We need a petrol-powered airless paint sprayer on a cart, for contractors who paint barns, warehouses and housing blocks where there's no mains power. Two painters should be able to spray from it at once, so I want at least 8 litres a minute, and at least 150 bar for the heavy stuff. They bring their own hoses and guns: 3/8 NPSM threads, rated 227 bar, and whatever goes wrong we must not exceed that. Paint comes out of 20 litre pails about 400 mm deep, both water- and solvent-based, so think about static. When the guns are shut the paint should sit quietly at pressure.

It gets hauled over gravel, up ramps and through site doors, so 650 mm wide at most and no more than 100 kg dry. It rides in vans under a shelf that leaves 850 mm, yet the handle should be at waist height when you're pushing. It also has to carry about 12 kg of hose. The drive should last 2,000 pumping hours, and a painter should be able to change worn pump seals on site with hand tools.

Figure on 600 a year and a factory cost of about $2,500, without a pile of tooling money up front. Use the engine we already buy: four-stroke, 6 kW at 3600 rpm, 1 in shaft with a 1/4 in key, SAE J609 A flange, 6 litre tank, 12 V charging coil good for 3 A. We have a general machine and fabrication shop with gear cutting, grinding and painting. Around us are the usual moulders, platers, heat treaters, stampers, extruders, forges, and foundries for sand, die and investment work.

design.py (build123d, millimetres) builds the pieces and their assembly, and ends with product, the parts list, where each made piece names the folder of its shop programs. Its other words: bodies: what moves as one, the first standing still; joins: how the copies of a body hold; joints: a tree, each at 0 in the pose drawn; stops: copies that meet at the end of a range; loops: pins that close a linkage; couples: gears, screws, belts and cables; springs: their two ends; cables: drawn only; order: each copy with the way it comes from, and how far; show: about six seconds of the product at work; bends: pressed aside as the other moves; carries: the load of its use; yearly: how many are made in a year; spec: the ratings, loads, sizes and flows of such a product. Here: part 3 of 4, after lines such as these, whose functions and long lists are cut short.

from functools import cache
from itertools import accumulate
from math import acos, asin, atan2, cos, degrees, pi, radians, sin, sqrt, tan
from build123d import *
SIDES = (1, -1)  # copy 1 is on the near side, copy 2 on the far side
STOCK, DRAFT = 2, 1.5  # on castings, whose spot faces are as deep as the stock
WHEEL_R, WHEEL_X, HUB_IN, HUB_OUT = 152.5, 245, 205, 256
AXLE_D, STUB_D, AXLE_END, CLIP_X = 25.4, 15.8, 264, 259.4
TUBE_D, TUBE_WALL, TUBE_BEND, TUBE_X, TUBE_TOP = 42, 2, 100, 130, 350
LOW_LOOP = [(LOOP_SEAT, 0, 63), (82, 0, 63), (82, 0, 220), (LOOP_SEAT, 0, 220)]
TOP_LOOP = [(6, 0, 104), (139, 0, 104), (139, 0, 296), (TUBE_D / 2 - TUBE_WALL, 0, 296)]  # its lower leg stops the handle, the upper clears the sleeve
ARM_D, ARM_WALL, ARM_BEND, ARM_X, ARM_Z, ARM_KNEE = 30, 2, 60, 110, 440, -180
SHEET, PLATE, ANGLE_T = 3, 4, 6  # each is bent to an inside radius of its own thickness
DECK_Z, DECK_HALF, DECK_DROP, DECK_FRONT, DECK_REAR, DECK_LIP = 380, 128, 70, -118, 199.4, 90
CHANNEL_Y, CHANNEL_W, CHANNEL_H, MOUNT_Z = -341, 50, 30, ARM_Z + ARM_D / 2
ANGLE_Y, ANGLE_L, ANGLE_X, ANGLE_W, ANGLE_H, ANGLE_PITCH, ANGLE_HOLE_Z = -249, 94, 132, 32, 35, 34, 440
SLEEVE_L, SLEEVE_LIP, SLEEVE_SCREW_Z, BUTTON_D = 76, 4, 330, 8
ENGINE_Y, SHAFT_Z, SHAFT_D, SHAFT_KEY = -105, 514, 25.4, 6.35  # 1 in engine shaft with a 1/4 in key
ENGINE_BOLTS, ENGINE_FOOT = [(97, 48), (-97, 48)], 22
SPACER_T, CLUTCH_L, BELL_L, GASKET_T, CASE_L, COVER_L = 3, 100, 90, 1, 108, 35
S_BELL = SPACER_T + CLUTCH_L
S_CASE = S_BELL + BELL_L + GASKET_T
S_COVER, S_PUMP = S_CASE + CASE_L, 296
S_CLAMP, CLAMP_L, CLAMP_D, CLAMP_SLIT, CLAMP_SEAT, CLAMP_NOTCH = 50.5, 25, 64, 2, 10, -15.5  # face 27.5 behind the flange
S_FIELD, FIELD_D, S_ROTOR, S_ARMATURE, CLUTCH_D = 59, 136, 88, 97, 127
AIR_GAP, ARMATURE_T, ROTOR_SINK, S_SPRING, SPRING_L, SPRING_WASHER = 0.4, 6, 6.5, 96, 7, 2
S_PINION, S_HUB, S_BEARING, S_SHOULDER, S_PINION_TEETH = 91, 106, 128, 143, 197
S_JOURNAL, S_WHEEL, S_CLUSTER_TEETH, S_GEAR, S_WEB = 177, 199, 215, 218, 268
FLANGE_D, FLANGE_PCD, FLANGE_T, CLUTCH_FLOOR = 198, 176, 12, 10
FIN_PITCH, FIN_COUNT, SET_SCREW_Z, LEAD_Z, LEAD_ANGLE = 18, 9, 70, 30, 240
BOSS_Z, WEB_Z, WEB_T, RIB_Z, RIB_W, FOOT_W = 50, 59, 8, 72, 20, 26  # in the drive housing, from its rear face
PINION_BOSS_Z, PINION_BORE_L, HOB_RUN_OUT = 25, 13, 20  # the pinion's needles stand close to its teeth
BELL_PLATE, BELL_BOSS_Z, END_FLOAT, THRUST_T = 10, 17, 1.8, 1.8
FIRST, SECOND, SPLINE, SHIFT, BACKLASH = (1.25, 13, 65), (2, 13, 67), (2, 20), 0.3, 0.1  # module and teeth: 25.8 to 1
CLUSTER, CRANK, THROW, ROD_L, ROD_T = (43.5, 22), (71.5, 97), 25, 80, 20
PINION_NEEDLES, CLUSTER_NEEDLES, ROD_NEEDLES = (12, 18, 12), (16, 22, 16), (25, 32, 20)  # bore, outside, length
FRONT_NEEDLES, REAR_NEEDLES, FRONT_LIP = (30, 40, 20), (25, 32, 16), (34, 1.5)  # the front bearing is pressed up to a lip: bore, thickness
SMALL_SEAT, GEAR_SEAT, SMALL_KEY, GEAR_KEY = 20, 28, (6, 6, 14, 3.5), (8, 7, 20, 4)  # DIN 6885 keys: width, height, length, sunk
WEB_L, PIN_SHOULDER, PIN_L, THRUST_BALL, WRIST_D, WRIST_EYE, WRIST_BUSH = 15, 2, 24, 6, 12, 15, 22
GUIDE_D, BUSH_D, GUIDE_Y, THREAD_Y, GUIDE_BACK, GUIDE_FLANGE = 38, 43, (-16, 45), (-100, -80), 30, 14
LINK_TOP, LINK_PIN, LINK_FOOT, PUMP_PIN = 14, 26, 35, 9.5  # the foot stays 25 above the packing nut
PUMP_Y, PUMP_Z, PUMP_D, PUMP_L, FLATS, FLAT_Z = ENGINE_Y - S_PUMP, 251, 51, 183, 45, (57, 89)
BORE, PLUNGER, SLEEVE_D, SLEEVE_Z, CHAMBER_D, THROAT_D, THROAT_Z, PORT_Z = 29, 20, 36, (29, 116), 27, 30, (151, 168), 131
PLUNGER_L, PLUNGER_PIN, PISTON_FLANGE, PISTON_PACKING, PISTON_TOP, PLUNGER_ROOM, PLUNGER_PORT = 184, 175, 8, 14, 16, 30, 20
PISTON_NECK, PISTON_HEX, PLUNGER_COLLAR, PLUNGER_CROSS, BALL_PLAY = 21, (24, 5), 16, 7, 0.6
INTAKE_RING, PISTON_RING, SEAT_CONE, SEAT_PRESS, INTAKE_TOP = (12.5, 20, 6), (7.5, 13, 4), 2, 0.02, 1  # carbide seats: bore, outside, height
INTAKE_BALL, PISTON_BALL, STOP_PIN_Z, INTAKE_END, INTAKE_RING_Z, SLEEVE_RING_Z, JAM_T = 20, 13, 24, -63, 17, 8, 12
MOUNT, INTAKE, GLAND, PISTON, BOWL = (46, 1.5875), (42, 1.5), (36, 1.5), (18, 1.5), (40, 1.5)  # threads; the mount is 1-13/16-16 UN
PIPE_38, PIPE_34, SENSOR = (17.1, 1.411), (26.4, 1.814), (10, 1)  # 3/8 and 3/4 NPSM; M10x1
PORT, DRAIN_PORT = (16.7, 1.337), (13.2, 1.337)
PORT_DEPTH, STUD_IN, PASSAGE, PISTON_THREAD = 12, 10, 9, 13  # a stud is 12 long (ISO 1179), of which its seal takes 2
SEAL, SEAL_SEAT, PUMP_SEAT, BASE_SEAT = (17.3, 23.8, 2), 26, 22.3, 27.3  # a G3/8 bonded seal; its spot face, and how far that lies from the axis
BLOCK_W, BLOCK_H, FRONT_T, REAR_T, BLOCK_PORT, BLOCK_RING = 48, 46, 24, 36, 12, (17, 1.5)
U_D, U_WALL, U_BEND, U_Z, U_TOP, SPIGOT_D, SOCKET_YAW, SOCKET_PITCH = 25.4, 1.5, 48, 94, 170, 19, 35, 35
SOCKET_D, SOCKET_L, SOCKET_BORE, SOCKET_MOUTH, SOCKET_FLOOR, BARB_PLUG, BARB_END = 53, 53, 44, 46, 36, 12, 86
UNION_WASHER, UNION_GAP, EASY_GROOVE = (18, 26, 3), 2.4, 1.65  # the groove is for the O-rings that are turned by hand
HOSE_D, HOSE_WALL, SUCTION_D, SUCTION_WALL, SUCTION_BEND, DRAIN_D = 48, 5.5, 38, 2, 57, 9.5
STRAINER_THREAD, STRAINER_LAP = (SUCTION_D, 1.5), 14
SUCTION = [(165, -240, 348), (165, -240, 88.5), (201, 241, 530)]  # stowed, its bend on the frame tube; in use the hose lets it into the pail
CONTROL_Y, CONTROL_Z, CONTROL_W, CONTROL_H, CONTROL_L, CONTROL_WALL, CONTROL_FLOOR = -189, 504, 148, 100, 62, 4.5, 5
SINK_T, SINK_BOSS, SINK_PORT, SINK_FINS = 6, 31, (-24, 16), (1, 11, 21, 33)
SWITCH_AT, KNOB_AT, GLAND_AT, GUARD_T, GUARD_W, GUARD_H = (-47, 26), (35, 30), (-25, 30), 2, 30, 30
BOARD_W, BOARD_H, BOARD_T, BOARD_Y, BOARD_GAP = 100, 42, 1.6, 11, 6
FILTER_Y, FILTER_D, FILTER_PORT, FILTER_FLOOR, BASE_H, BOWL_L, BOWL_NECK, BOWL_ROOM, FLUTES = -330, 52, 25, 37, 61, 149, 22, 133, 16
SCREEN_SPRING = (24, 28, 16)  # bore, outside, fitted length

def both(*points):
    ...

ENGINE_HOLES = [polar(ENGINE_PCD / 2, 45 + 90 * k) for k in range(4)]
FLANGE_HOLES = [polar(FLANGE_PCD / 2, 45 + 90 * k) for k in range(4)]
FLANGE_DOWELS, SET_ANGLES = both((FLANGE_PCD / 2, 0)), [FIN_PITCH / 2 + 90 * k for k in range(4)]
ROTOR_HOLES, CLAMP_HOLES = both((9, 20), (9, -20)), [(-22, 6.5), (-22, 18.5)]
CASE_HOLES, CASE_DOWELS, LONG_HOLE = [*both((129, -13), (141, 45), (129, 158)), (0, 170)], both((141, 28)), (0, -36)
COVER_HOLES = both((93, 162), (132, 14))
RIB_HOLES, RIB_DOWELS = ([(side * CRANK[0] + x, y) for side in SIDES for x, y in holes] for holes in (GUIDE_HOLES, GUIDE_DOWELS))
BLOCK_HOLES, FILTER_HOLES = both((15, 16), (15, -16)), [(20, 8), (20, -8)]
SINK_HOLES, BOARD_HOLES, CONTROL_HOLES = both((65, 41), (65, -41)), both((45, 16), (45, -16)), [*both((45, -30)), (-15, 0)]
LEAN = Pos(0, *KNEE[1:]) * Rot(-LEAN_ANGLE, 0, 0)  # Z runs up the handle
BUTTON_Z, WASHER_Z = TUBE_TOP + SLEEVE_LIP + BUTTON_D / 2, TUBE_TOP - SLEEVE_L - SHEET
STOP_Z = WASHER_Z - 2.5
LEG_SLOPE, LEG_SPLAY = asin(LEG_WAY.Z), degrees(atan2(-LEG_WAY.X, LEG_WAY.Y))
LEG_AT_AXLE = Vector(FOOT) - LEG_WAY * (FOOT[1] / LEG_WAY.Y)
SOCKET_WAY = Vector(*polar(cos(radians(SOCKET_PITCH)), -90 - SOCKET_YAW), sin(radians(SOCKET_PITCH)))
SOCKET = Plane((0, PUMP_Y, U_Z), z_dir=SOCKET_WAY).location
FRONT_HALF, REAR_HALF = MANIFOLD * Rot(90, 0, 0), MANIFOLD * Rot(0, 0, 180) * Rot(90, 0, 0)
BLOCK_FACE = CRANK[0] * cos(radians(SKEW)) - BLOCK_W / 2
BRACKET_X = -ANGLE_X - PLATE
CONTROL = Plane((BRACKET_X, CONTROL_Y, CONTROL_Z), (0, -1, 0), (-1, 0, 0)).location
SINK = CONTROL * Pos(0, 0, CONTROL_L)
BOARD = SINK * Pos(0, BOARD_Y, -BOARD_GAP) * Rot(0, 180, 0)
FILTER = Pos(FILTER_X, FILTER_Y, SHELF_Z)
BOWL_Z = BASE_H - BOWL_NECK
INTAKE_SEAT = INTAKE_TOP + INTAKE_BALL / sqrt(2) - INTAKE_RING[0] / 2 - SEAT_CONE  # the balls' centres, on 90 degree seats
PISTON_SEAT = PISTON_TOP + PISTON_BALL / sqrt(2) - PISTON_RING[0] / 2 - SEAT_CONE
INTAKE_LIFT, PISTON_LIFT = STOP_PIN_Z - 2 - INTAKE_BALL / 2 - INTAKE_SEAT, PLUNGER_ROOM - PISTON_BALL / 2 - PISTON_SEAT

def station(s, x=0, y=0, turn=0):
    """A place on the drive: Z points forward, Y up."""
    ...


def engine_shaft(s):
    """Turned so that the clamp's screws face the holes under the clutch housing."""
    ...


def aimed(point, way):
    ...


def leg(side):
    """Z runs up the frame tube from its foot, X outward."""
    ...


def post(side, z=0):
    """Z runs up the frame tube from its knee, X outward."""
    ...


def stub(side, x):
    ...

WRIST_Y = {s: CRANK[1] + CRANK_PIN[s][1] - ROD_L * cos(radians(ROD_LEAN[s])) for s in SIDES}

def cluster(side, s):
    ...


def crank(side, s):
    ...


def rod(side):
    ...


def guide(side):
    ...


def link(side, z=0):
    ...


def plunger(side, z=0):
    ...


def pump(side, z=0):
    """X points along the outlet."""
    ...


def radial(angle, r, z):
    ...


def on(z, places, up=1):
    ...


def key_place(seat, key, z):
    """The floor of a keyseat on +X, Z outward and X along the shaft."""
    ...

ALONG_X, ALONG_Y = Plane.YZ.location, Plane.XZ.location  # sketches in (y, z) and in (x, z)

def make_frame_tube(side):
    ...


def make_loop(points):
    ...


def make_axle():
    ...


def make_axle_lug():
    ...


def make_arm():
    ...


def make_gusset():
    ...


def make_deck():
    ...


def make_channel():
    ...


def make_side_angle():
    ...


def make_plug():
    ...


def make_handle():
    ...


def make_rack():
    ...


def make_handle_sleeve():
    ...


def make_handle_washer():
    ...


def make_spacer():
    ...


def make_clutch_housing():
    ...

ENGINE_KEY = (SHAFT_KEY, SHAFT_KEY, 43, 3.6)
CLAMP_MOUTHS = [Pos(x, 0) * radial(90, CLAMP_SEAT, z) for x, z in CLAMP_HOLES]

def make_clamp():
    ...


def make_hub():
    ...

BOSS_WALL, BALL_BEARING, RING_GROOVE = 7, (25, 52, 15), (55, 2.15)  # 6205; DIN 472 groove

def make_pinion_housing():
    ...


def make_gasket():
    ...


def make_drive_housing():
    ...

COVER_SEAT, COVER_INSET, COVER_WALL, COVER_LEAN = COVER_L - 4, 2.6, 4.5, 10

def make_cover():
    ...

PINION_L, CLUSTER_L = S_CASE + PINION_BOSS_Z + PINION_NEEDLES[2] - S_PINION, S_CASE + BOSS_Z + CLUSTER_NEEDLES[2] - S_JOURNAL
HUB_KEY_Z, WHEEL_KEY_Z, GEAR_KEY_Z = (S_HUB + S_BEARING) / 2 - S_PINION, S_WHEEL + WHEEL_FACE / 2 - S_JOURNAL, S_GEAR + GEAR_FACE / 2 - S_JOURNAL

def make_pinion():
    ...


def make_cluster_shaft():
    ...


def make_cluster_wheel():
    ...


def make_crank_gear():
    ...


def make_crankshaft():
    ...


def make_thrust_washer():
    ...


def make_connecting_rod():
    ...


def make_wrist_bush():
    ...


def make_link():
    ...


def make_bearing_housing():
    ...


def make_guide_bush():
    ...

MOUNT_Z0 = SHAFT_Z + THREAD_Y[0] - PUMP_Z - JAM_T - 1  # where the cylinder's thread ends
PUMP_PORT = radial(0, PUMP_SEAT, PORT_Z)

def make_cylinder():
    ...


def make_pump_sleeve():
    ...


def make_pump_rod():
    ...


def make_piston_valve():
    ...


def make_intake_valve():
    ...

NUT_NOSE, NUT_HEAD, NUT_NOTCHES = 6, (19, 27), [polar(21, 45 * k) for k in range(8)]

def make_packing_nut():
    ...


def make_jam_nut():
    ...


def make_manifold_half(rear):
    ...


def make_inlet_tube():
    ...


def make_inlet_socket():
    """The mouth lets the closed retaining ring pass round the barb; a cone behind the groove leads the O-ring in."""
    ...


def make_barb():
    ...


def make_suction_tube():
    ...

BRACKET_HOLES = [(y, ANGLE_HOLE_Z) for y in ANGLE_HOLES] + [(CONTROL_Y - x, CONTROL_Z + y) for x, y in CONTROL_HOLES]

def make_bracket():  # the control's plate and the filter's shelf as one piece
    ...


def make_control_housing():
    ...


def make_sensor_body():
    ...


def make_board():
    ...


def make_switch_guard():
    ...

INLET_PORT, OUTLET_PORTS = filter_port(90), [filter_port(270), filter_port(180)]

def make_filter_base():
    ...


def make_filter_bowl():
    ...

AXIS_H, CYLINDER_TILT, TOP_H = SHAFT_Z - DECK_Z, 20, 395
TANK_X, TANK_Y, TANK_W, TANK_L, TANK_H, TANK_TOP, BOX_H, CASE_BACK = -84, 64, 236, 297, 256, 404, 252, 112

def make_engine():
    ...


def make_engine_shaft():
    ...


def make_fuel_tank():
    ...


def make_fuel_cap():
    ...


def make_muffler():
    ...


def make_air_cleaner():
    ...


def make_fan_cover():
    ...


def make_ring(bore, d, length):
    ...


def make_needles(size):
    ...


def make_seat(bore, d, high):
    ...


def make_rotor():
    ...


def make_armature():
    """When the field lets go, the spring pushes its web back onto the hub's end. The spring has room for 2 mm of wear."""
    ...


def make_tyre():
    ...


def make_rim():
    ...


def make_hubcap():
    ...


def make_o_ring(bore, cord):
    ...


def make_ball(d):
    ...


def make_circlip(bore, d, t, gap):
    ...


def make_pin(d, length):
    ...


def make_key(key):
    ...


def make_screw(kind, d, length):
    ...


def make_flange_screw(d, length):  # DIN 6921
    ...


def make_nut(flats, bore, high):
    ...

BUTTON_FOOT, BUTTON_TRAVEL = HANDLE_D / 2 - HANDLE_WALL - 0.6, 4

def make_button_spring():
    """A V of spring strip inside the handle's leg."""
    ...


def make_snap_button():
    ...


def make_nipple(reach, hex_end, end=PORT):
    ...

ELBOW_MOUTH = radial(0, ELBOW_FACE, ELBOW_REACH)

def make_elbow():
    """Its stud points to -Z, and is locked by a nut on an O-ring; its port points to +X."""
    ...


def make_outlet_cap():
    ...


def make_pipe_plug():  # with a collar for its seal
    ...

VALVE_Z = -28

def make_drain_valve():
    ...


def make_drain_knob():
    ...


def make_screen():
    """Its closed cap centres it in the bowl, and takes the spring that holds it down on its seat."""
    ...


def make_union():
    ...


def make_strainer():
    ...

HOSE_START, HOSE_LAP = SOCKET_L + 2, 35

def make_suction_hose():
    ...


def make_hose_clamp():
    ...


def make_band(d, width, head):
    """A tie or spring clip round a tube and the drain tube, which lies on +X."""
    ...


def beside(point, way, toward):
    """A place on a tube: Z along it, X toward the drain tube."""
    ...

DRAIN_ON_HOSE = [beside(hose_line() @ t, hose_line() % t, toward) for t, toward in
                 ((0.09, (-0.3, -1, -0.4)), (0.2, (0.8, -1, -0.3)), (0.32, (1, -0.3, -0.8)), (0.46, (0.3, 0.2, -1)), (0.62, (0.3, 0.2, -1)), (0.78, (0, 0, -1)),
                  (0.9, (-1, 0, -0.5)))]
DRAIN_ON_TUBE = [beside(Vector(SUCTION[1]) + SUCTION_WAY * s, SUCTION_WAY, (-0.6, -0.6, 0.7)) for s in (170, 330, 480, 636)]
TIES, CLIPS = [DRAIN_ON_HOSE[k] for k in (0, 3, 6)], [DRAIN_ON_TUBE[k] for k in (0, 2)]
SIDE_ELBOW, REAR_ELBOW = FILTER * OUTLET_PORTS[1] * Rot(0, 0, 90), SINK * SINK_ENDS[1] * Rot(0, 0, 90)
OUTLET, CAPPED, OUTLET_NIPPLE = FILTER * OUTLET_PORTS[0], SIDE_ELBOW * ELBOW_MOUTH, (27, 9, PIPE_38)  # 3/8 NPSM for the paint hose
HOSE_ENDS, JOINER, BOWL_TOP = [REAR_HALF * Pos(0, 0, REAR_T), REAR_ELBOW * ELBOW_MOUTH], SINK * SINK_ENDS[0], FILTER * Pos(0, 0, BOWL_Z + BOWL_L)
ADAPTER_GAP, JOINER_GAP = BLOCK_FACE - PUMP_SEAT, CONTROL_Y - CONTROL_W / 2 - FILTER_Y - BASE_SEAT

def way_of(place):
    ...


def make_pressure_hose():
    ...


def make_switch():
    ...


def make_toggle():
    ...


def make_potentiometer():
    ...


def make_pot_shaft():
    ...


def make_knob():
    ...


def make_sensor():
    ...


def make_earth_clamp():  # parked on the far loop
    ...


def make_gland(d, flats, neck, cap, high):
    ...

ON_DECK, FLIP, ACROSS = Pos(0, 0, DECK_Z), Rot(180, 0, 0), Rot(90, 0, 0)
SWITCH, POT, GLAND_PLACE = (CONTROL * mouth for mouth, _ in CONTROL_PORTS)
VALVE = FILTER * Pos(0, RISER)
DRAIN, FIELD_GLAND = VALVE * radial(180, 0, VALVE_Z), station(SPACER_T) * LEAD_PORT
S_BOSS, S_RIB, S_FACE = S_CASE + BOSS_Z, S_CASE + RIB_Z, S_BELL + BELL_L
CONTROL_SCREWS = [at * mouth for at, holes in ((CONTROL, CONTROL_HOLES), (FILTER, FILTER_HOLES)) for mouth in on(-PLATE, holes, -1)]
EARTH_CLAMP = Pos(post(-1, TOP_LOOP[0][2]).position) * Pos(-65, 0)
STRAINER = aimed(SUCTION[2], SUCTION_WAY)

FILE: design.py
HOSE_CLAMPS = [beside(Vector(0, PUMP_Y, U_Z) + SOCKET_WAY * (HOSE_START + 8), SOCKET_WAY, (0.2, 0, 1)), Pos(SUCTION[0]) * Pos(0, 0, -22) * Rot(0, 0, 10)]

if __name__ == "__main__":
    make_screw, make_ring, make_pin, make_key, make_o_ring = map(cache, (make_screw, make_ring, make_pin, make_key, make_o_ring))

    def copies(piece, places):
        return [place * piece for place in places]

    def pair(piece, place):
        return copies(piece, map(place, SIDES))

    def drive(piece, s, places, up=1):
        return copies(piece, [station(s) * mouth for mouth in on(0, places, up)])

    assembly = Compound(children=[
        Pos() * make_frame_tube(1),  # Near frame tube-1

        Pos() * make_frame_tube(-1),  # Far frame tube-1
        stub(1, 0) * make_axle(),  # Axle-1
        *pair(make_axle_lug(), lambda s: Pos(s * LEG_AT_AXLE.X, 0, WHEEL_R) * Rot(0, 0, s * LEG_SPLAY) * ALONG_X),  # Axle lug
        *pair(make_arm(), lambda s: Pos(s * ARM_X, 0, WHEEL_R)),  # Arm
        *pair(make_gusset(), lambda s: Pos(s * ARM_X, 0, WHEEL_R) * ALONG_X),  # Gusset
        ON_DECK * make_deck(),  # Deck-1
        Pos(0, CHANNEL_Y, MOUNT_Z) * make_channel(),  # Cross channel-1
        *pair(make_side_angle(), lambda s: Pos(s * ANGLE_X, ANGLE_Y, MOUNT_Z) * Rot(0, 0, 90 - 90 * s)),  # Side angle
        *pair(make_loop(LOW_LOOP), leg),  # Lower loop
        *pair(make_loop(TOP_LOOP), post),  # Upper loop
        *pair(make_plug(), leg),  # Foot plug
        LEAN * make_handle(),  # Handle-1
        LEAN * make_rack(),  # Hose rack-1
        *pair(make_handle_sleeve(), lambda s: post(s, TUBE_TOP)),  # Handle sleeve
        *copies(make_screw("pan", 4.2, 6.5), [post(s) * radial(a, TUBE_D / 2, SLEEVE_SCREW_Z) for s in SIDES for a in (90, 270)]),  # Sleeve screw
        *pair(make_button_spring(), lambda s: post(s, BUTTON_Z)),  # Button spring
        *pair(make_snap_button(), lambda s: post(s) * radial(180, 0, BUTTON_Z)),  # Snap button
        *pair(make_handle_washer(), lambda s: post(s, WASHER_Z)),  # Handle washer
        *pair(make_pin(5, 32), lambda s: post(s) * radial(90, -16, STOP_Z)),  # Spring pin
        *pair(make_tyre(), lambda s: stub(s, WHEEL_X)),  # Tyre
        *pair(make_rim(), lambda s: stub(s, WHEEL_X)),  # Rim
        *pair(make_ring(17, 30, 3), lambda s: stub(s, HUB_OUT + 0.3)),  # Wheel washer
        *pair(make_circlip(12, 23, 1.3, 10), lambda s: stub(s, CLIP_X)),  # Wheel clip
        *pair(make_hubcap(), lambda s: stub(s, WHEEL_X + 4)),  # Hubcap
        EARTH_CLAMP * make_earth_clamp(),  # Earth clamp-1
        ON_DECK * make_engine(),  # Engine-1
        ON_DECK * Pos(TANK_X, TANK_Y) * make_fuel_tank(),  # Fuel tank-1
        ON_DECK * Pos(TANK_X, TANK_Y, TANK_TOP + 4) * make_fuel_cap(),  # Fuel cap-1
        ON_DECK * make_muffler(),  # Muffler-1
        ON_DECK * make_air_cleaner(),  # Air cleaner-1
        Pos(0, CASE_BACK, SHAFT_Z) * Rot(-90, 0, 0) * make_fan_cover(),  # Fan cover-1
        engine_shaft(0) * make_engine_shaft(),  # Engine shaft-1
        *copies(make_screw("hex", 10, 40), on(DECK_Z + ENGINE_FOOT, ENGINE_BOLTS)),  # Engine bolt
        *copies(make_ring(10.5, 20, 2), on(DECK_Z - SHEET, ENGINE_BOLTS, -1)),  # Engine washer
        *copies(make_nut(16, 10, 11.4), on(DECK_Z - SHEET - 2, ENGINE_BOLTS, -1)),  # Engine nut
        station(0) * make_spacer(),  # Thermal spacer-1
        station(SPACER_T) * make_clutch_housing(),  # Clutch housing-1
        FIELD_GLAND * make_gland(12, 15, 12, 16.8, 22),  # Field gland-1
        *drive(make_screw("cap", 8, 30), SPACER_T + CLUTCH_FLOOR, ENGINE_HOLES),  # Engine screw
        engine_shaft(0) * key_place(SHAFT_D, ENGINE_KEY, S_CLAMP + 3) * make_key(ENGINE_KEY),  # Engine key-1
        engine_shaft(S_CLAMP) * make_clamp(),  # Rotor clamp-1
        *copies(make_screw("cap", 6, 25), [engine_shaft(S_CLAMP) * mouth for mouth in CLAMP_MOUTHS]),  # Clamp screw
        station(S_FIELD) * make_ring(76, FIELD_D, S_ROTOR - S_FIELD - 1),  # Clutch field-1
        *copies(make_screw("set", 6, 10), [station(SPACER_T) * radial(a, FIELD_D / 2 + 10, SET_SCREW_Z) for a in SET_ANGLES]),  # Field screw
        engine_shaft(S_CLAMP + CLAMP_L) * make_rotor(),  # Clutch rotor-1
        *copies(make_screw("cap", 6, 16), [engine_shaft(S_ROTOR - ROTOR_SINK) * mouth for mouth in on(0, ROTOR_HOLES)]),  # Rotor screw
        station(S_ARMATURE) * make_armature(),  # Clutch armature-1
        station(S_HUB) * make_hub(),  # Splined hub-1
        station(S_SPRING) * make_ring(21, 27, SPRING_L),  # Release spring-1
        station(S_SPRING - SPRING_WASHER) * make_ring(20, 28, SPRING_WASHER),  # Spring washer-1
        station(S_SPRING - SPRING_WASHER - 1.2) * make_circlip(19, 23.6, 1.2, 4),  # Hub ring-1
        station(S_PINION) * make_pinion(),  # Pinion shaft-1
        station(S_BEARING) * make_ring(BALL_BEARING[0], 33.6, BALL_BEARING[2]),  # Bearing inner ring-1
        station(S_BEARING) * make_ring(33.8, *BALL_BEARING[1:]),  # Bearing outer ring-1
        station(S_BEARING - 2) * make_circlip(46, RING_GROOVE[0], 2, 12),  # Bearing circlip-1
        station(S_BELL) * make_pinion_housing(),  # Pinion housing-1
        *drive(make_screw("cap", 8, 25), S_BELL - FLANGE_T + STOCK, FLANGE_HOLES, -1),  # Flange screw
        *drive(make_pin(6, 16), S_BELL - 7.5, FLANGE_DOWELS),  # Flange dowel
        station(S_FACE) * make_gasket(),  # Gasket-1
        station(S_CASE) * make_drive_housing(),  # Drive housing-1
        *drive(make_screw("cap", 8, 25), S_FACE - BELL_PLATE + STOCK, CASE_HOLES, -1),  # Case screw
        station(S_CASE + WEB_Z + WEB_T - STOCK, *LONG_HOLE) * make_screw("cap", 8, 80),  # Long case screw-1
        *drive(make_pin(6, 16), S_CASE - 8, CASE_DOWELS),  # Case dowel
        *copies(make_flange_screw(10, 20), on(MOUNT_Z - SHEET, both((ARM_X, CHANNEL_Y)), -1)),  # Mount screw
        station(S_CASE + PINION_BOSS_Z) * make_needles(PINION_NEEDLES),  # Pinion needle bearing-1
        *[c for s in (S_JOURNAL, S_BOSS) for c in drive(make_needles(CLUSTER_NEEDLES), s, both(CLUSTER))],  # Cluster needle bearing
        *drive(make_needles(FRONT_NEEDLES), S_RIB - FRONT_LIP[1] - FRONT_NEEDLES[2], both(CRANK)),  # Front needle bearing
        *drive(make_needles(REAR_NEEDLES), S_JOURNAL, both(CRANK)),  # Rear needle bearing
        *pair(make_cluster_shaft(), lambda s: cluster(s, S_JOURNAL)),  # Cluster shaft
        *pair(make_cluster_wheel(), lambda s: cluster(s, S_WHEEL)),  # Cluster wheel
        *pair(make_key(SMALL_KEY), lambda s: cluster(s, S_JOURNAL) * key_place(SMALL_SEAT, SMALL_KEY, WHEEL_KEY_Z)),  # Small key
        station(S_PINION) * key_place(SMALL_SEAT, SMALL_KEY, HUB_KEY_Z) * make_key(SMALL_KEY),  # Small key-3
        *copies(make_ball(THRUST_BALL), [cluster(s, S_JOURNAL + z) for z in (1.5, CLUSTER_L - 1.5) for s in SIDES]),  # Thrust ball
        *pair(make_crankshaft(), lambda s: crank(s, S_JOURNAL)),  # Crankshaft
        *pair(make_crank_gear(), lambda s: crank(s, S_GEAR)),  # Crank gear
        *pair(make_key(GEAR_KEY), lambda s: crank(s, S_JOURNAL) * key_place(GEAR_SEAT, GEAR_KEY, GEAR_KEY_Z)),  # Gear key
        *copies(make_thrust_washer(), [crank(s, z) for z in (S_BOSS - THRUST_T, S_RIB) for s in SIDES]),  # Thrust washer
        *pair(make_connecting_rod(), rod),  # Connecting rod
        *pair(make_needles(ROD_NEEDLES), lambda s: rod(s) * Pos(0, ROD_L)),  # Rod needle bearing
        *pair(make_wrist_bush(), lambda s: rod(s) * Pos(0, 0, (ROD_T - WRIST_BUSH) / 2)),  # Wrist bush
        *pair(make_link(), link),  # Link
        *pair(make_pin(WRIST_D, 35), lambda s: link(s) * radial(90, -17.5, 0)),  # Wrist pin
        *pair(make_pin(PUMP_PIN, 28.6), lambda s: link(s) * radial(90, -14.3, -LINK_PIN)),  # Pump pin
        *pair(make_o_ring(29, 1.6), lambda s: link(s, -LINK_PIN)),  # Retaining spring
        *pair(make_bearing_housing(), guide),  # Bearing housing
        *pair(make_guide_bush(), lambda s: Pos(s * CRANK[0], PUMP_Y, SHAFT_Z + GUIDE_Y[0] + 1)),  # Guide bush
        *drive(make_screw("cap", 10, 30), S_RIB + GUIDE_FLANGE, RIB_HOLES),  # Housing screw
        *drive(make_pin(6, 16), S_RIB - 8, RIB_DOWELS),  # Housing dowel
        station(S_COVER) * make_cover(),  # Front cover-1
        *drive(make_screw("cap", 5, 45), S_COVER + COVER_SEAT, COVER_HOLES),  # Cover screw
        *pair(make_cylinder(), pump),  # Pump cylinder
        *pair(make_jam_nut(), lambda s: pump(s, MOUNT_Z0 + 1)),  # Jam nut
        *pair(make_pump_sleeve(), lambda s: pump(s, SLEEVE_Z[0])),  # Pump sleeve
        *copies(make_o_ring(33, 2), [pump(s, z + 1.35) for z in (SLEEVE_Z[0] + SLEEVE_RING_Z, INTAKE_RING_Z) for s in SIDES]),  # Pump O-ring
        *pair(make_ring(PLUNGER - 1.8, THROAT_D, THROAT_Z[1] - THROAT_Z[0]), lambda s: pump(s, THROAT_Z[0])),  # Throat packing
        *pair(make_packing_nut(), lambda s: pump(s, THROAT_Z[1])),  # Packing nut
        *pair(make_pump_rod(), plunger),  # Pump rod
        *pair(make_piston_valve(), plunger),  # Piston valve
        *pair(make_ring(PISTON_NECK, BORE + 1.8, PISTON_PACKING), lambda s: plunger(s, -PISTON_PACKING)),  # Piston packing
        *pair(make_seat(*PISTON_RING), lambda s: plunger(s, PISTON_TOP)),  # Piston seat
        *pair(make_ball(PISTON_BALL), lambda s: plunger(s, PISTON_SEAT)),  # Piston ball
        *pair(make_intake_valve(), pump),  # Intake valve
        *pair(make_seat(*INTAKE_RING), lambda s: pump(s, INTAKE_TOP)),  # Intake seat
        *pair(make_ball(INTAKE_BALL), lambda s: pump(s, INTAKE_SEAT)),  # Intake ball
        *pair(make_pin(4, 35), lambda s: pump(s) * radial(90, -17.5, STOP_PIN_Z)),  # Ball stop
        *pair(make_nipple(ADAPTER_GAP + STUD_IN, 10), lambda s: pump(s) * PUMP_PORT),  # Adapter nipple
        *copies(make_nut(22, PORT[0], 7), [*[pump(s) * radial(0, BLOCK_FACE - 7, PORT_Z) for s in SIDES], FILTER * INLET_PORT]),  # Seal nut
        *copies(make_ring(*SEAL), [*[pump(s) * PUMP_PORT for s in SIDES], *HOSE_ENDS, JOINER, OUTLET, CAPPED, BOWL_TOP]),  # Bonded seal
        FRONT_HALF * make_manifold_half(False),  # Front manifold half-1
        REAR_HALF * make_manifold_half(True),  # Rear manifold half-1
        FRONT_HALF * Pos(0, 0, BLOCK_RING[1] / 2) * make_o_ring(13, 2),  # Manifold O-ring-1
        *copies(make_flange_screw(6, 35), [FRONT_HALF * mouth for mouth in on(FRONT_T, BLOCK_HOLES)]),  # Manifold screw
        Pos(0, PUMP_Y, U_Z) * make_inlet_tube(),  # Inlet tube-1
        *pair(make_union(), lambda s: pump(s, INTAKE_END)),  # Swivel union
        *pair(make_ring(*UNION_WASHER), lambda s: pump(s, INTAKE_END - UNION_GAP)),  # Union washer
        SOCKET * make_inlet_socket(),  # Inlet socket-1
        SOCKET * Pos(0, 0, SOCKET_FLOOR) * make_barb(),  # Hose barb-1
        SOCKET * Pos(0, 0, SOCKET_FLOOR + 5.85) * make_o_ring(40, 2),  # Large O-ring-1
        SOCKET * Pos(0, 0, SOCKET_FLOOR + BARB_PLUG + 0.2) * make_circlip(SOCKET_MOUTH - 4, SOCKET_MOUTH + 2.5, 1.75, 10),  # Barb circlip-1
        Pos() * make_suction_hose(),  # Suction hose-1
        *copies(make_hose_clamp(), HOSE_CLAMPS),  # Hose clamp
        Pos(SUCTION[1]) * make_suction_tube(),  # Suction tube-1
        STRAINER * make_strainer(),  # Strainer-1

        *copies(make_band(HOSE_D, 4, True), TIES),  # Cable tie
        *copies(make_band(SUCTION_D, 12, False), CLIPS),  # Spring clip
        Pos() * make_bracket(),  # Control bracket-1
        *copies(make_screw("hex", 6, 10), [aimed((BRACKET_X, y, z), (-1, 0, 0)) for y, z in BRACKET_HOLES[:3]]),  # Bracket screw
        CONTROL * make_control_housing(),  # Control housing-1
        *copies(make_screw("hex", 6, 12), CONTROL_SCREWS),  # Control screw
        SINK * make_sensor_body(),  # Sensor body-1
        *copies(make_screw("cap", 4, 20), [SINK * mouth for mouth in on(SINK_T, SINK_HOLES[:2])]),  # Short body screw
        *copies(make_screw("cap", 4, 45), [SINK * mouth for mouth in on(SINK_BOSS, SINK_HOLES[2:])]),  # Long body screw
        SINK * Pos(0, SINK_PORT[0]) * FLIP * make_sensor(),  # Pressure sensor-1
        BOARD * make_board(),  # Control board-1
        *copies(make_ring(3.2, 6, BOARD_GAP), [BOARD * mouth for mouth in on(-BOARD_GAP, BOARD_HOLES)]),  # Board spacer
        *copies(make_screw("pan", 3, 12), [BOARD * mouth for mouth in on(BOARD_T, BOARD_HOLES)]),  # Board screw
        SWITCH * make_switch(),  # Switch-1
        SWITCH * Pos(0, 0, 9) * Rot(10, 0, 0) * make_toggle(),  # Switch toggle-1
        SWITCH * make_switch_guard(),  # Switch guard-1
        SWITCH * Pos(0, 0, GUARD_T) * make_nut(15, 12, 4),  # Switch nut-1
        POT * make_potentiometer(),  # Potentiometer-1
        POT * make_pot_shaft(),  # Potentiometer shaft-1
        POT * make_nut(13, 9.5, 4),  # Sealing nut-1
        POT * make_knob(),  # Pressure knob-1
        GLAND_PLACE * make_gland(16, 19, 15.2, 21.2, 25),  # Cable gland-1
        *copies(make_elbow(), [SIDE_ELBOW, REAR_ELBOW]),  # Street elbow
        Pos() * make_pressure_hose(),  # Pressure hose-1
        JOINER * make_nipple(JOINER_GAP + STUD_IN, 20),  # Long nipple-1
        FILTER * make_filter_base(),  # Filter base-1
        FILTER * Pos(0, 0, FILTER_FLOOR - 3) * make_screen(),  # Filter screen-1
        FILTER * Pos(0, 0, BOWL_Z + BOWL_ROOM - SCREEN_SPRING[2]) * make_ring(*SCREEN_SPRING),  # Screen spring-1
        FILTER * Pos(0, 0, BOWL_Z) * make_filter_bowl(),  # Filter bowl-1
        FILTER * Pos(0, 0, BOWL_Z + 17.85) * make_o_ring(40, 2),  # Large O-ring-2
        BOWL_TOP * make_pipe_plug(),  # Bowl plug-1
        *copies(make_nipple(*OUTLET_NIPPLE), [OUTLET, CAPPED]),  # Outlet nipple
        beside((CAPPED * Pos(0, 0, OUTLET_NIPPLE[0] - 12)).position, way_of(CAPPED), (1, 0, 0)) * make_outlet_cap(),  # Outlet cap-1
        VALVE * make_drain_valve(),  # Drain valve-1
        DRAIN * make_drain_knob(),  # Drain knob-1
    ])


# ---- The product
UP, DOWN, FRONT, REAR, RIGHT, LEFT = (0, 0, 1), (0, 0, -1), (0, -1, 0), (0, 1, 0), (1, 0, 0), (-1, 0, 0)
HAND = {1: "right", -1: "left"}
FRAME_PAINT, CAST_PAINT, BLUE, BLACK, ZINC = "#c4c8cc paint", "#aab0b6 paint", "#1d55a6 paint", "black plastic", "zinc steel"
TUBE_STEEL, GEAR_STEEL, ALLOY, CAST_ALLOY = "mild steel S235", "case-hardening steel 16MnCr5", "aluminium 6061-T6", "aluminium A356"
STAINLESS, HARD_STAINLESS = "stainless steel 304", "stainless steel 420"
ENGINE = "petrol engine 6 kW 3600 rpm, 1 in keyed shaft, SAE J609 A flange, 6 L tank, 12 V 3 A charging coil with regulator-rectifier"
WHEEL = "semi-pneumatic wheel 12 x 3.25 in, 5/8 in bore"


def thread(size, start, end, male=False, at=Location()):
    return {"male": male, "d": size[0], "pitch": size[1], "from": (at * Pos(0, 0, start)).position, "to": (at * Pos(0, 0, end)).position}


def port(size, mouth, depth=PORT_DEPTH):
    return thread(size, 0, -depth, at=mouth)


def bought(name, finish=ZINC, material="steel", *threads, **more):
    return {"bought": name, "finish": finish, "material": material, **({"threads": threads} if threads else {}), **more}


def stud(at=Location()):
    return thread(PORT, -STUD_IN, SEAL[2], True, at)


MADE = {  # material, finish, threads
    **dict.fromkeys(["Near frame tube", "Far frame tube", "Axle", "Axle lug", "Arm", "Gusset", "Deck", "Cross channel", "Side angle", "Lower loop",
                     "Upper loop", "Control bracket"], (TUBE_STEEL, FRAME_PAINT)),
    **dict.fromkeys(["Handle", "Hose rack"], (TUBE_STEEL, "chrome")),
    **dict.fromkeys(["Clutch housing", "Pinion housing", "Drive housing", "Control housing"], (CAST_ALLOY, CAST_PAINT)),
    **dict.fromkeys(["Pinion shaft", "Cluster shaft", "Cluster wheel", "Crank gear", "Crankshaft", "Splined hub"], (GEAR_STEEL, "steel")),
    "Connecting rod": ("alloy steel 42CrMo4", "steel"),
    **dict.fromkeys(["Thrust washer", "Guide bush", "Wrist bush"], ("phosphor bronze", "bronze")),
    **dict.fromkeys(["Inlet tube", "Inlet socket", "Hose barb"], (STAINLESS, "stainless steel")),
    "Suction tube": (STAINLESS, "stainless steel", thread(STRAINER_THREAD, -STRAINER_LAP, 0, True, Pos(-Vector(SUCTION[1])) * STRAINER)),
    "Foot plug": ("TPE", "black rubber"), "Handle sleeve": ("acetal (POM)", BLACK), "Thermal spacer": ("phenolic laminate", "brown plastic"),
    "Gasket": ("card", "dark grey card"),
    "Rotor clamp": ("steel C45", "blackened steel"), "Link": ("steel C45", "steel"), "Front cover": (CAST_ALLOY, BLUE), "Switch guard": ("steel DC01", ZINC),
    "Control board": ("FR4", "green plastic"), "Pump sleeve": (HARD_STAINLESS, "chrome"),
    "Bearing housing": ("cast iron", CAST_PAINT, port(MOUNT, Pos(0, THREAD_Y[0]) * ACROSS, THREAD_Y[1] - THREAD_Y[0])),
    "Pump cylinder": ("alloy steel 42CrMo4", "nickel", thread(MOUNT, MOUNT_Z0, PUMP_L, True), thread(INTAKE, 0, 12), thread(GLAND, PUMP_L - 9, PUMP_L),
                      port(PORT, PUMP_PORT, STUD_IN)),
    "Jam nut": ("steel C45", ZINC, thread(MOUNT, 0, JAM_T)),
    "Packing nut": ("steel C45", "nickel", thread(GLAND, NUT_NOSE, NUT_HEAD[0] - 3, True)),
    "Pump rod": (HARD_STAINLESS, "chrome", thread(PISTON, 0, PISTON_THREAD + 2.5)),
    "Piston valve": (HARD_STAINLESS, "stainless steel", thread(PISTON, 2.8, PISTON_THREAD, True)),
    "Intake valve": (STAINLESS, "stainless steel", thread(INTAKE, 2.7, 13, True), thread(PIPE_34, INTAKE_END, INTAKE_END + 16, True)),
    "Front manifold half": ("free-cutting steel 11SMnPb30", "nickel"), "Rear manifold half": ("free-cutting steel 11SMnPb30", "nickel"),
    "Sensor body": ("aluminium 6063-T6", "aluminium"),
    "Filter base": (ALLOY, "aluminium", thread(BOWL, FILTER_FLOOR + 3, BASE_H - 8), *[port(PORT, mouth) for mouth in (INLET_PORT, *OUTLET_PORTS)]),
    "Filter bowl": (ALLOY, "aluminium", thread(BOWL, 0, 11.5, True)), "Handle washer": (TUBE_STEEL, ZINC),
}
STANDARD = {
    "Sleeve screw": "TAPPING 4.2x6.5", "Wheel washer": "ISO7089 M16", "Wheel clip": "DIN6799 12", "Engine bolt": "ISO4017 M10x40",
    "Engine washer": "ISO7089 M10", "Engine nut": "ISO7040 M10", "Engine screw": "ISO4762 M8x30", "Clamp screw": "ISO4762 M6x25",
    "Field screw": "ISO4026 M6x10", "Rotor screw": "ISO4762 M6x16",
    "Flange screw": "ISO4762 M8x25", "Flange dowel": "ISO2338 6x16", "Case screw": "ISO4762 M8x25", "Long case screw": "ISO4762 M8x80",
    "Case dowel": "ISO2338 6x16", "Thrust ball": "BALL 6", "Housing screw": "ISO4762 M10x30",
    "Housing dowel": "ISO2338 6x16", "Cover screw": "ISO4762 M5x45", "Bracket screw": "ISO4017 M6x10",
    "Control screw": "ISO4017 M6x12", "Short body screw": "ISO4762 M4x20", "Long body screw": "ISO4762 M4x45", "Board screw": "ISO7045 M3x12",
    "Cable gland": "GLAND M16", "Field gland": "GLAND M12",
    "Pump O-ring": "ORING 33x2", "Manifold O-ring": "ORING 13x2", "Large O-ring": "ORING 40x2",
}
BUTTON_NAME, VALVE_NAME = "snap button for 1 in tube", "drain and safety relief valve, G1/4 adjustable stud with O-ring, opens at 225 bar"
SWITCH_NAME, POT_NAME = "toggle switch on-off 24 V 10 A", "potentiometer 10k 5 %, 6 mm D-shaft"
BOUGHT = {
    "Engine": bought(ENGINE, "aluminium", "aluminium", *[port((8, 1.25), Pos(x, ENGINE_Y, y + AXIS_H) * ALONG_Y, 22) for x, y in ENGINE_HOLES], grams=17000),
    "Fuel tank": bought(ENGINE, "#ecebe6 paint", grams=2000), "Fuel cap": bought(ENGINE, "chrome", grams=100),
    "Muffler": bought(ENGINE, "black paint", grams=2200),
    "Air cleaner": bought(ENGINE, BLACK, "PP", grams=600), "Fan cover": bought(ENGINE, "#c0281e paint", grams=2500), "Engine shaft": bought(ENGINE, "steel"),
    "Tyre": bought(WHEEL, "black rubber", "rubber", grams=2000), "Rim": bought(WHEEL, "#d8dadc plastic", "PP", grams=600),
    "Hubcap": bought("snap-on hubcap 50 mm", BLACK, "PP"),
    "Clutch field": bought("field coil 12 V 24 W of a 5 in electromagnetic clutch", "blackened steel", grams=1300),
    "Clutch rotor": bought("magnet rotor of a 5 in electromagnetic clutch, 40 N m", "steel"),
    "Clutch armature": bought("splined armature of a 5 in electromagnetic clutch", "steel"),
    "Release spring": bought("crest-to-crest wave spring 21 x 27, free length 12, 8 N/mm", "steel", "spring steel"),
    "Spring washer": bought("support washer DIN 988 20 x 28 x 2", "steel"),
    **dict.fromkeys(["Bearing inner ring", "Bearing outer ring"], bought("sealed ball bearing 6205-2RS", "steel")),  # keeps grease off the clutch
    "Button spring": bought(BUTTON_NAME, ZINC, "spring steel", flexible=True), "Snap button": bought(BUTTON_NAME),
    "Wrist pin": bought("hardened dowel pin ISO 8734 12 x 35", "steel"),
    "Spring pin": bought("spring pin ISO 8752 5 x 32", "blackened steel"), "Engine key": bought("parallel key 1/4 x 1/4 x 1.7 in", "steel"),
    "Small key": bought("parallel key DIN 6885 6 x 6 x 14", "steel"), "Gear key": bought("parallel key DIN 6885 8 x 7 x 20", "steel"),
    "Hub ring": bought("circlip DIN 471 20 x 1.2", "blackened steel", "spring steel", flexible=True),
    "Bearing circlip": bought("circlip DIN 472 52 x 2", "blackened steel", "spring steel", flexible=True),
    "Barb circlip": bought("stainless spiral retaining ring for a 46 mm bore", "stainless steel", "stainless spring steel 301", flexible=True),
    **{f"{name} needle bearing": bought(f"drawn cup needle bearing HK{size[0]}{size[2]}", "steel") for name, size in
       (("Pinion", PINION_NEEDLES), ("Cluster", CLUSTER_NEEDLES), ("Rear", REAR_NEEDLES), ("Rod", ROD_NEEDLES))},
    "Front needle bearing": bought("needle bearing NK 30/20", "steel"),
    "Pump pin": bought("hardened dowel pin 3/8 x 1-1/8 in", "steel"),
    "Retaining spring": bought("round wire ring 29 x 1.6", "steel", "spring steel", flexible=True),
    "Throat packing": bought("V-packing set 20 x 30 x 17, leather and UHMW-PE", "brown leather", "leather"),
    "Piston packing": bought("V-packing set 21 x 29 x 14, leather and UHMW-PE", "brown leather", "leather"),
    "Piston ball": bought(f"stainless ball {PISTON_BALL} mm", "stainless steel", HARD_STAINLESS),
    "Intake ball": bought(f"stainless ball {INTAKE_BALL} mm", "stainless steel", HARD_STAINLESS),
    **{name: bought("lapped tungsten carbide ball seat {} x {} h5 x {}".format(*ring), "dark grey metal", "tungsten carbide", grams=grams)
       for name, ring, grams in (("Intake seat", INTAKE_RING, 16), ("Piston seat", PISTON_RING, 4))},
    "Manifold screw": bought("flange screw DIN 6921 M6x35", ZINC, "steel", thread((6, 1), -35, 0, True)),
    "Mount screw": bought("serrated flange screw DIN 6921 M10x20 8.8", ZINC, "steel", thread((10, 1.5), -20, 0, True)),  # its teeth bite through the paint
    "Union washer": bought("flat washer 18 x 26 x 3 for a 3/4 in swivel nut", "black rubber", "rubber FKM"),
    "Screen spring": bought("stainless compression spring 2 x 28, free length 26, 3 N/mm", "stainless steel", "stainless spring steel 301"),
    "Ball stop": bought("stainless dowel pin 4 x 35", "stainless steel", STAINLESS),
    **{name: bought(f"G3/8 adapter, {gap:.0f} mm between seats, one end adjustable", ZINC, "steel", stud(), thread(PORT, gap - 11, gap + STUD_IN, True))
       for name, gap in (("Adapter nipple", ADAPTER_GAP), ("Long nipple", JOINER_GAP))},
    "Outlet nipple": bought("adapter G3/8 x 3/8 NPSM", ZINC, "steel", stud(), thread(PIPE_38, OUTLET_NIPPLE[1], OUTLET_NIPPLE[0], True)),
    "Seal nut": bought("lock nut G3/8 with FKM O-ring and retaining ring", ZINC, "steel", thread(PORT, 0, 7)),
    "Bonded seal": bought("bonded seal G3/8, steel ring with FKM lip"),
    "Street elbow": bought("adjustable elbow G3/8 with lock nut and FKM O-ring", ZINC, "steel", thread(PORT, -STUD_IN, 0, True), port(PORT, ELBOW_MOUTH)),
    "Outlet cap": bought("cap 3/8 NPSM with bead chain", ZINC, "steel", thread(PIPE_38, 0, 12)),
    "Bowl plug": bought("collared plug G3/8", ZINC, "steel", stud()),
    "Swivel union": bought("braze-on swivel union 3/4 NPSM, flat sealing, for 1 in tube", "stainless steel", STAINLESS, thread(PIPE_34, 0, 13)),
    "Suction hose": bought("nitrile suction hose 1-1/2 in bore", "black rubber", "rubber NBR"),
    "Pressure hose": bought("conductive airless hose 3/8 in bore, 280 bar, with crimped G3/8 swivel studs", "#1d55a6 plastic", "TPU", *map(stud, HOSE_ENDS)),
    "Hose clamp": bought("worm-drive hose clamp 40-60 mm", "stainless steel", STAINLESS),
    "Strainer": bought("inlet strainer 8 mesh for 1-1/2 in tube", "stainless steel", STAINLESS, thread(STRAINER_THREAD, -STRAINER_LAP, 0)),
    "Cable tie": bought("cable tie 4 mm", "white plastic", "PA6", flexible=True),
    "Spring clip": bought("spring clip 1-1/2 in", ZINC, "spring steel", flexible=True),
    "Filter screen": bought("filter screen 60 mesh with support and cap", "stainless steel", STAINLESS),
    "Drain valve": bought(VALVE_NAME, "stainless steel", STAINLESS, thread(DRAIN_PORT, 0, 8, True)), "Drain knob": bought(VALVE_NAME, BLACK),
    "Pressure sensor": bought("pressure transducer 250 bar, 0.5 to 4.5 V, M10x1 with FKM seal ring", "stainless steel", STAINLESS,
                              thread(SENSOR, -8, 0, True)),
    "Earth clamp": bought("earth clamp", "copper", "spring steel", flexible=True), "Board spacer": bought("nylon spacer 3.2 x 6 x 6", "white plastic", "PA6"),
    "Switch": bought(SWITCH_NAME, BLACK, "PA6", thread((12, 1), -CONTROL_WALL, 11, True)), "Switch toggle": bought(SWITCH_NAME, "chrome"),
    "Switch nut": bought("panel nut M12x1", "nickel", "brass", thread((12, 1), 0, 4)),
    "Potentiometer": bought(POT_NAME, ZINC, "steel", thread((9.5, 0.794), -CONTROL_WALL, 6, True)), "Potentiometer shaft": bought(POT_NAME, "steel"),
    "Sealing nut": bought("shaft sealing nut 3/8-32", "nickel", "brass", thread((9.5, 0.794), 0, 4)),
    "Pressure knob": bought("push-on knob 30 mm with spring insert for a 6 mm D-shaft", BLACK, "ABS"),
}


def n(side):
    return SIDES.index(side) + 1


def of(side, *pieces):
    return [f"{piece}-{n(side)}" for piece in pieces]


def each(piece, count, first=1):
    return [f"{piece}-{k}" for k in range(first, first + count)]


def put(names, way=None, travel=40, **how):
    return {"put": [names] if isinstance(names, str) else names, **({"from": way, "travel": travel} if way is not None else {}), **how}


def group(name, *steps):
    return {"group": name, "steps": list(steps)}


def hinge(name, parent, place, **more):
    return {"name": name, "type": "hinge", "on": parent, "moves": name, "at": place.position, "axis": way_of(place), **more}


def slide(name, parent, place, limits, **more):
    return {**hinge(name, parent, place, range=limits, **more), "type": "slide"}


def x_of(place):
    return Plane(place).x_dir


def side_joins(s):
    tube, k = "Near frame tube-1" if s > 0 else "Far frame tube-1", n(s)
    pairs = {
        "weld": [("Axle lug", "Axle-1"), ("Axle lug", tube), ("Arm", "Axle-1"), ("Gusset", "Arm"), ("Arm", "Cross channel-1"), ("Side angle", "Arm"),
                 ("Arm", "Deck-1"), (tube, "Deck-1"), ("Lower loop", tube), ("Upper loop", tube)],
        "press": [("Foot plug", tube), ("Spring pin", "Handle-1"), ("Flange dowel", "Pinion housing-1"), ("Case dowel", "Drive housing-1"),
                  ("Cluster needle bearing", "Pinion housing-1"), (f"Cluster needle bearing-{k + 2}", "Drive housing-1"),
                  ("Front needle bearing", "Drive housing-1"), ("Rear needle bearing", "Pinion housing-1"), ("Cluster wheel", "Cluster shaft"),
                  ("Crank gear", "Crankshaft"), ("Rod needle bearing", "Connecting rod"), ("Wrist bush", "Connecting rod"), ("Wrist pin", "Link"),
                  ("Guide bush", "Bearing housing"), ("Housing dowel", "Drive housing-1"), (f"Housing dowel-{k + 2}", "Drive housing-1"),
                  ("Intake seat", "Intake valve"), ("Piston seat", "Piston valve")],
        "snap": [("Retaining spring", "Link"), ("Hubcap", "Rim")],
        "solder": [("Swivel union", "Inlet tube-1")],  # silver brazed by torch, as is the inlet socket
        # The button's spring is only wedged in the handle by its own spread
        "clamp": [("Button spring", "Handle-1"), ("Hose clamp", "Suction hose-1"), ("Spring clip", "Suction tube-1")],
    }
    return [[name if "-" in name else f"{name}-{k}" for name in pair] + [how] for how, listed in pairs.items() for pair in listed]


def side_bodies(s):
    return {f"{HAND[s]} {body}": copies for body, copies in {
        "wheel": of(s, "Tyre", "Rim", "Hubcap"),
        "cluster": of(s, "Cluster shaft", "Cluster wheel", "Small key", "Thrust ball") + [f"Thrust ball-{n(s) + 2}"],
        "crank": of(s, "Crankshaft", "Crank gear", "Gear key"),
        "rod": of(s, "Connecting rod", "Rod needle bearing", "Wrist bush"),
        "piston": of(s, "Link", "Wrist pin", "Pump pin", "Retaining spring", "Pump rod", "Piston valve", "Piston seat", "Piston packing"),
        "piston ball": of(s, "Piston ball"), "intake ball": of(s, "Intake ball"), "button": of(s, "Snap button")}.items()}


def side_joints(s):
    hand, low = HAND[s], CRANK[1] - THROW - ROD_L - WRIST_Y[s]
    return [hinge(f"{hand} wheel", "frame", stub(s, WHEEL_X)), hinge(f"{hand} cluster", "frame", cluster(s, S_WHEEL)),
            hinge(f"{hand} crank", "frame", crank(s, S_GEAR)),
            hinge(f"{hand} rod", f"{hand} crank", rod(s) * Pos(0, ROD_L, ROD_T / 2)), slide(f"{hand} piston", "frame", link(s), [low, low + 2 * THROW]),
            slide(f"{hand} piston ball", f"{hand} piston", plunger(s, PISTON_SEAT), [0, PISTON_LIFT], holds_by="load"),
            slide(f"{hand} intake ball", "frame", pump(s, INTAKE_SEAT), [0, INTAKE_LIFT], holds_by="load"),
            slide(f"{hand} button", "handle", post(s) * radial(180, 0, BUTTON_Z), [-BUTTON_TRAVEL, 0])]

def side_stops(s):
    return [{"joint": f"{HAND[s]} {joint}", "at": at, "between": of(s, *pair)} for joint, at, pair in (
        ("piston ball", 0, ("Piston ball", "Piston seat")), ("piston ball", PISTON_LIFT, ("Piston ball", "Pump rod")),
        ("intake ball", 0, ("Intake ball", "Intake seat")), ("intake ball", INTAKE_LIFT, ("Intake ball", "Ball stop")))]


def side_couples(s):
    middle = f"{HAND[s]} cluster"
    return [{"follows": middle, "drive": "pinion", "ratio": -FIRST[1] / FIRST[2], "between": [*of(s, "Cluster wheel"), "Pinion shaft-1"]},
            {"follows": f"{HAND[s]} crank", "drive": middle, "ratio": -SECOND[1] / SECOND[2], "between": of(s, "Crank gear", "Cluster shaft")}]


def wheel_steps(s):
    out = (s, 0, 0)
    return [put(of(s, "Tyre", "Rim"), out, 110), put(of(s, "Wheel washer"), out), put(of(s, "Wheel clip"), path=[-x_of(stub(s, 0)) * 22, (s * 40, 0, 0)]),
            put(of(s, "Hubcap"), out, 50)]


def gear_steps(s):
    k, hand = n(s), HAND[s]
    return [put(f"Thrust washer-{k + 2}", FRONT, 50), put(of(s, "Crankshaft"), FRONT, 150), put(of(s, "Thrust washer"), REAR, 80),
            put(of(s, "Gear key"), path=[x_of(crank(s, 0)) * 6, (0, 80, 0)]), put(of(s, "Crank gear"), REAR, 80),
            group(f"{hand} cluster", put(of(s, "Cluster shaft")), put(of(s, "Small key"), x_of(cluster(s, 0)), 20), put(of(s, "Cluster wheel"), REAR, 50),
                  put(of(s, "Thrust ball"), REAR, 10), put(f"Thrust ball-{k + 2}", FRONT, 10)), put(f"@{hand} cluster", REAR, 90)]


def pump_steps(s):
    k, hand, outlet = n(s), HAND[s], x_of(pump(s))
    return [group(f"{hand} piston", put(of(s, "Pump rod")), put(of(s, "Piston ball"), DOWN),
                  group(f"{hand} piston valve", put(of(s, "Piston valve")), put(of(s, "Piston seat"), UP), put(of(s, "Piston packing"), UP)),
                  put(f"@{hand} piston valve", DOWN)),  # with thread locker
            group(f"{hand} sleeve", put(of(s, "Pump sleeve")), put(of(s, "Pump O-ring"), DOWN, 20)),
            group(f"{hand} intake", put(of(s, "Intake valve")), put(of(s, "Intake seat"), UP), put(of(s, "Intake ball"), UP),
                  put(of(s, "Ball stop"), Plane(pump(s)).y_dir), put(f"Pump O-ring-{k + 2}", UP, 20)),
            group(f"{hand} rod", put(of(s, "Connecting rod")), put(of(s, "Rod needle bearing", "Wrist bush"), FRONT, 25), put(of(s, "Link"), DOWN, 50),
                  put(of(s, "Wrist pin"), FRONT)),
            group(f"{hand} housing", put(of(s, "Bearing housing")), put(of(s, "Guide bush"), UP, 70)),
            group(f"{hand} pump", put(of(s, "Pump cylinder")), put(of(s, "Throat packing"), UP), put(of(s, "Packing nut"), UP),
                  put(f"@{hand} sleeve", DOWN, 120),
                  put(f"@{hand} piston", DOWN, 240), put(f"@{hand} intake", DOWN), put(of(s, "Jam nut"), UP, 90), put(of(s, "Bonded seal"), outlet, 20),
                  put(of(s, "Adapter nipple"), outlet, 20), put(of(s, "Seal nut"), outlet),
                  put("Front manifold half-1" if s > 0 else "Rear manifold half-1", outlet, 20),
                  put(f"@{hand} housing", UP, 100), put(f"@{hand} rod", UP, 110), put(of(s, "Pump pin"), FRONT, 50),
                  put(of(s, "Retaining spring"), in_place="opened")),
            put(f"@{hand} pump", FRONT, 100), put(each("Housing screw", 4, 4 * k - 3), FRONT, 60)]


def lead(d, finish, *stops):
    """A cable on the frame, through (place, direction) pairs."""
    return {"d": d, "finish": finish, "through": [["frame", Vector(point), Vector(way)] for point, way in stops]}


def at_end(place, z=0, way=1):
    return (place * Pos(0, 0, z)).position, way_of(place) * way


def terminal(name, pin, way=-1):
    """Where a lead arrives on the board."""
    x, y, pitch = TERMINALS[name]
    return at_end(BOARD * Pos(x + pitch * pin, y, BOARD_T), 2, way)


def harness(name, pin, y):
    """A core's way from its terminal out through the gland."""
    return terminal(name, pin, 1), *[at_end(GLAND_PLACE * Pos(2.6 * pin - 1.3, y), z) for z in (-10, 30)]


TERMINALS = {"J1": (28, -14, 5.08), "J2": (12, -14, 5.08), "J3": (-12, -15, 2.54), "RV1": (-34, 14, 2.54),
             "SW1": (28, 14, 5.08)}  # supply, field, sensor, knob, switch
DRAIN_RUN = [at_end(VALVE, VALVE_Z - 28, -1), ((-125, -385, 315), (0.5, -0.2, -1)), ((-92, -420, 150), (0.1, -0.4, -1)),
             *[at_end(place * Pos((HOSE_D + DRAIN_D) / 2, 0)) for place in DRAIN_ON_HOSE], ((140, -223, 290), DOWN), ((146, -177, 188), (0, 1, 0.2)),
             *[at_end(place * Pos((SUCTION_D + DRAIN_D) / 2, 0)) for place in DRAIN_ON_TUBE]]

WORKING_BAR, ENGINE_TORQUE, RATIO = 207, 16, FIRST[2] / FIRST[1] * SECOND[2] / SECOND[1]
PISTON_FORCE = round(WORKING_BAR / 10 * pi / 4 * (BORE ** 2 - PLUNGER ** 2))  # on the upstroke

product = {
    "name": "Gasoline-powered airless paint sprayer",
    "yearly": 600,
    "pieces": {**{name: {"folder": name.lower().replace(" ", "_"), "material": material, "finish": finish, **({"threads": threads} if threads else {})}
                  for name, (material, finish, *threads) in MADE.items()},
               **{name: {"bought": size} for name, size in STANDARD.items()}, **BOUGHT},
    "bodies": {
        "frame": ["Axle-1"],
        "engine shaft": ["Engine shaft-1", "Engine key-1", "Rotor clamp-1", *each("Clamp screw", 2), "Clutch rotor-1", *each("Rotor screw", 4)],
        "pinion": ["Pinion shaft-1", "Splined hub-1", "Hub ring-1", "Spring washer-1", "Release spring-1", "Small key-3", "Bearing inner ring-1"],
        "armature": ["Clutch armature-1"],
        **side_bodies(1), **side_bodies(-1),
        "handle": ["Handle-1", "Hose rack-1", *each("Button spring", 2), *each("Handle washer", 2), *each("Spring pin", 2)],
        "switch": ["Switch toggle-1"], "pressure knob": ["Potentiometer shaft-1", "Pressure knob-1"], "drain valve": ["Drain knob-1"]},
    "joins": [*side_joins(1), *side_joins(-1), ["Hose rack-1", "Handle-1", "weld"], ["Earth clamp-1", "Upper loop-2", "clamp"],
              ["Rotor clamp-1", "Engine shaft-1", "clamp"], ["Splined hub-1", "Pinion shaft-1", "press"], ["Hub ring-1", "Pinion shaft-1", "snap"],
              ["Bearing inner ring-1", "Pinion shaft-1", "press"],
              ["Bearing circlip-1", "Pinion housing-1", "snap"], ["Pinion needle bearing-1", "Drive housing-1", "press"],
              ["Inlet socket-1", "Inlet tube-1", "solder"], ["Barb circlip-1", "Inlet socket-1", "snap"],
              ["Suction hose-1", "Hose barb-1", "clamp"], ["Suction hose-1", "Suction tube-1", "clamp"],
              ["Pressure knob-1", "Potentiometer shaft-1", "press"], *[[tie, "Suction hose-1", "tie"] for tie in each("Cable tie", 3)]],
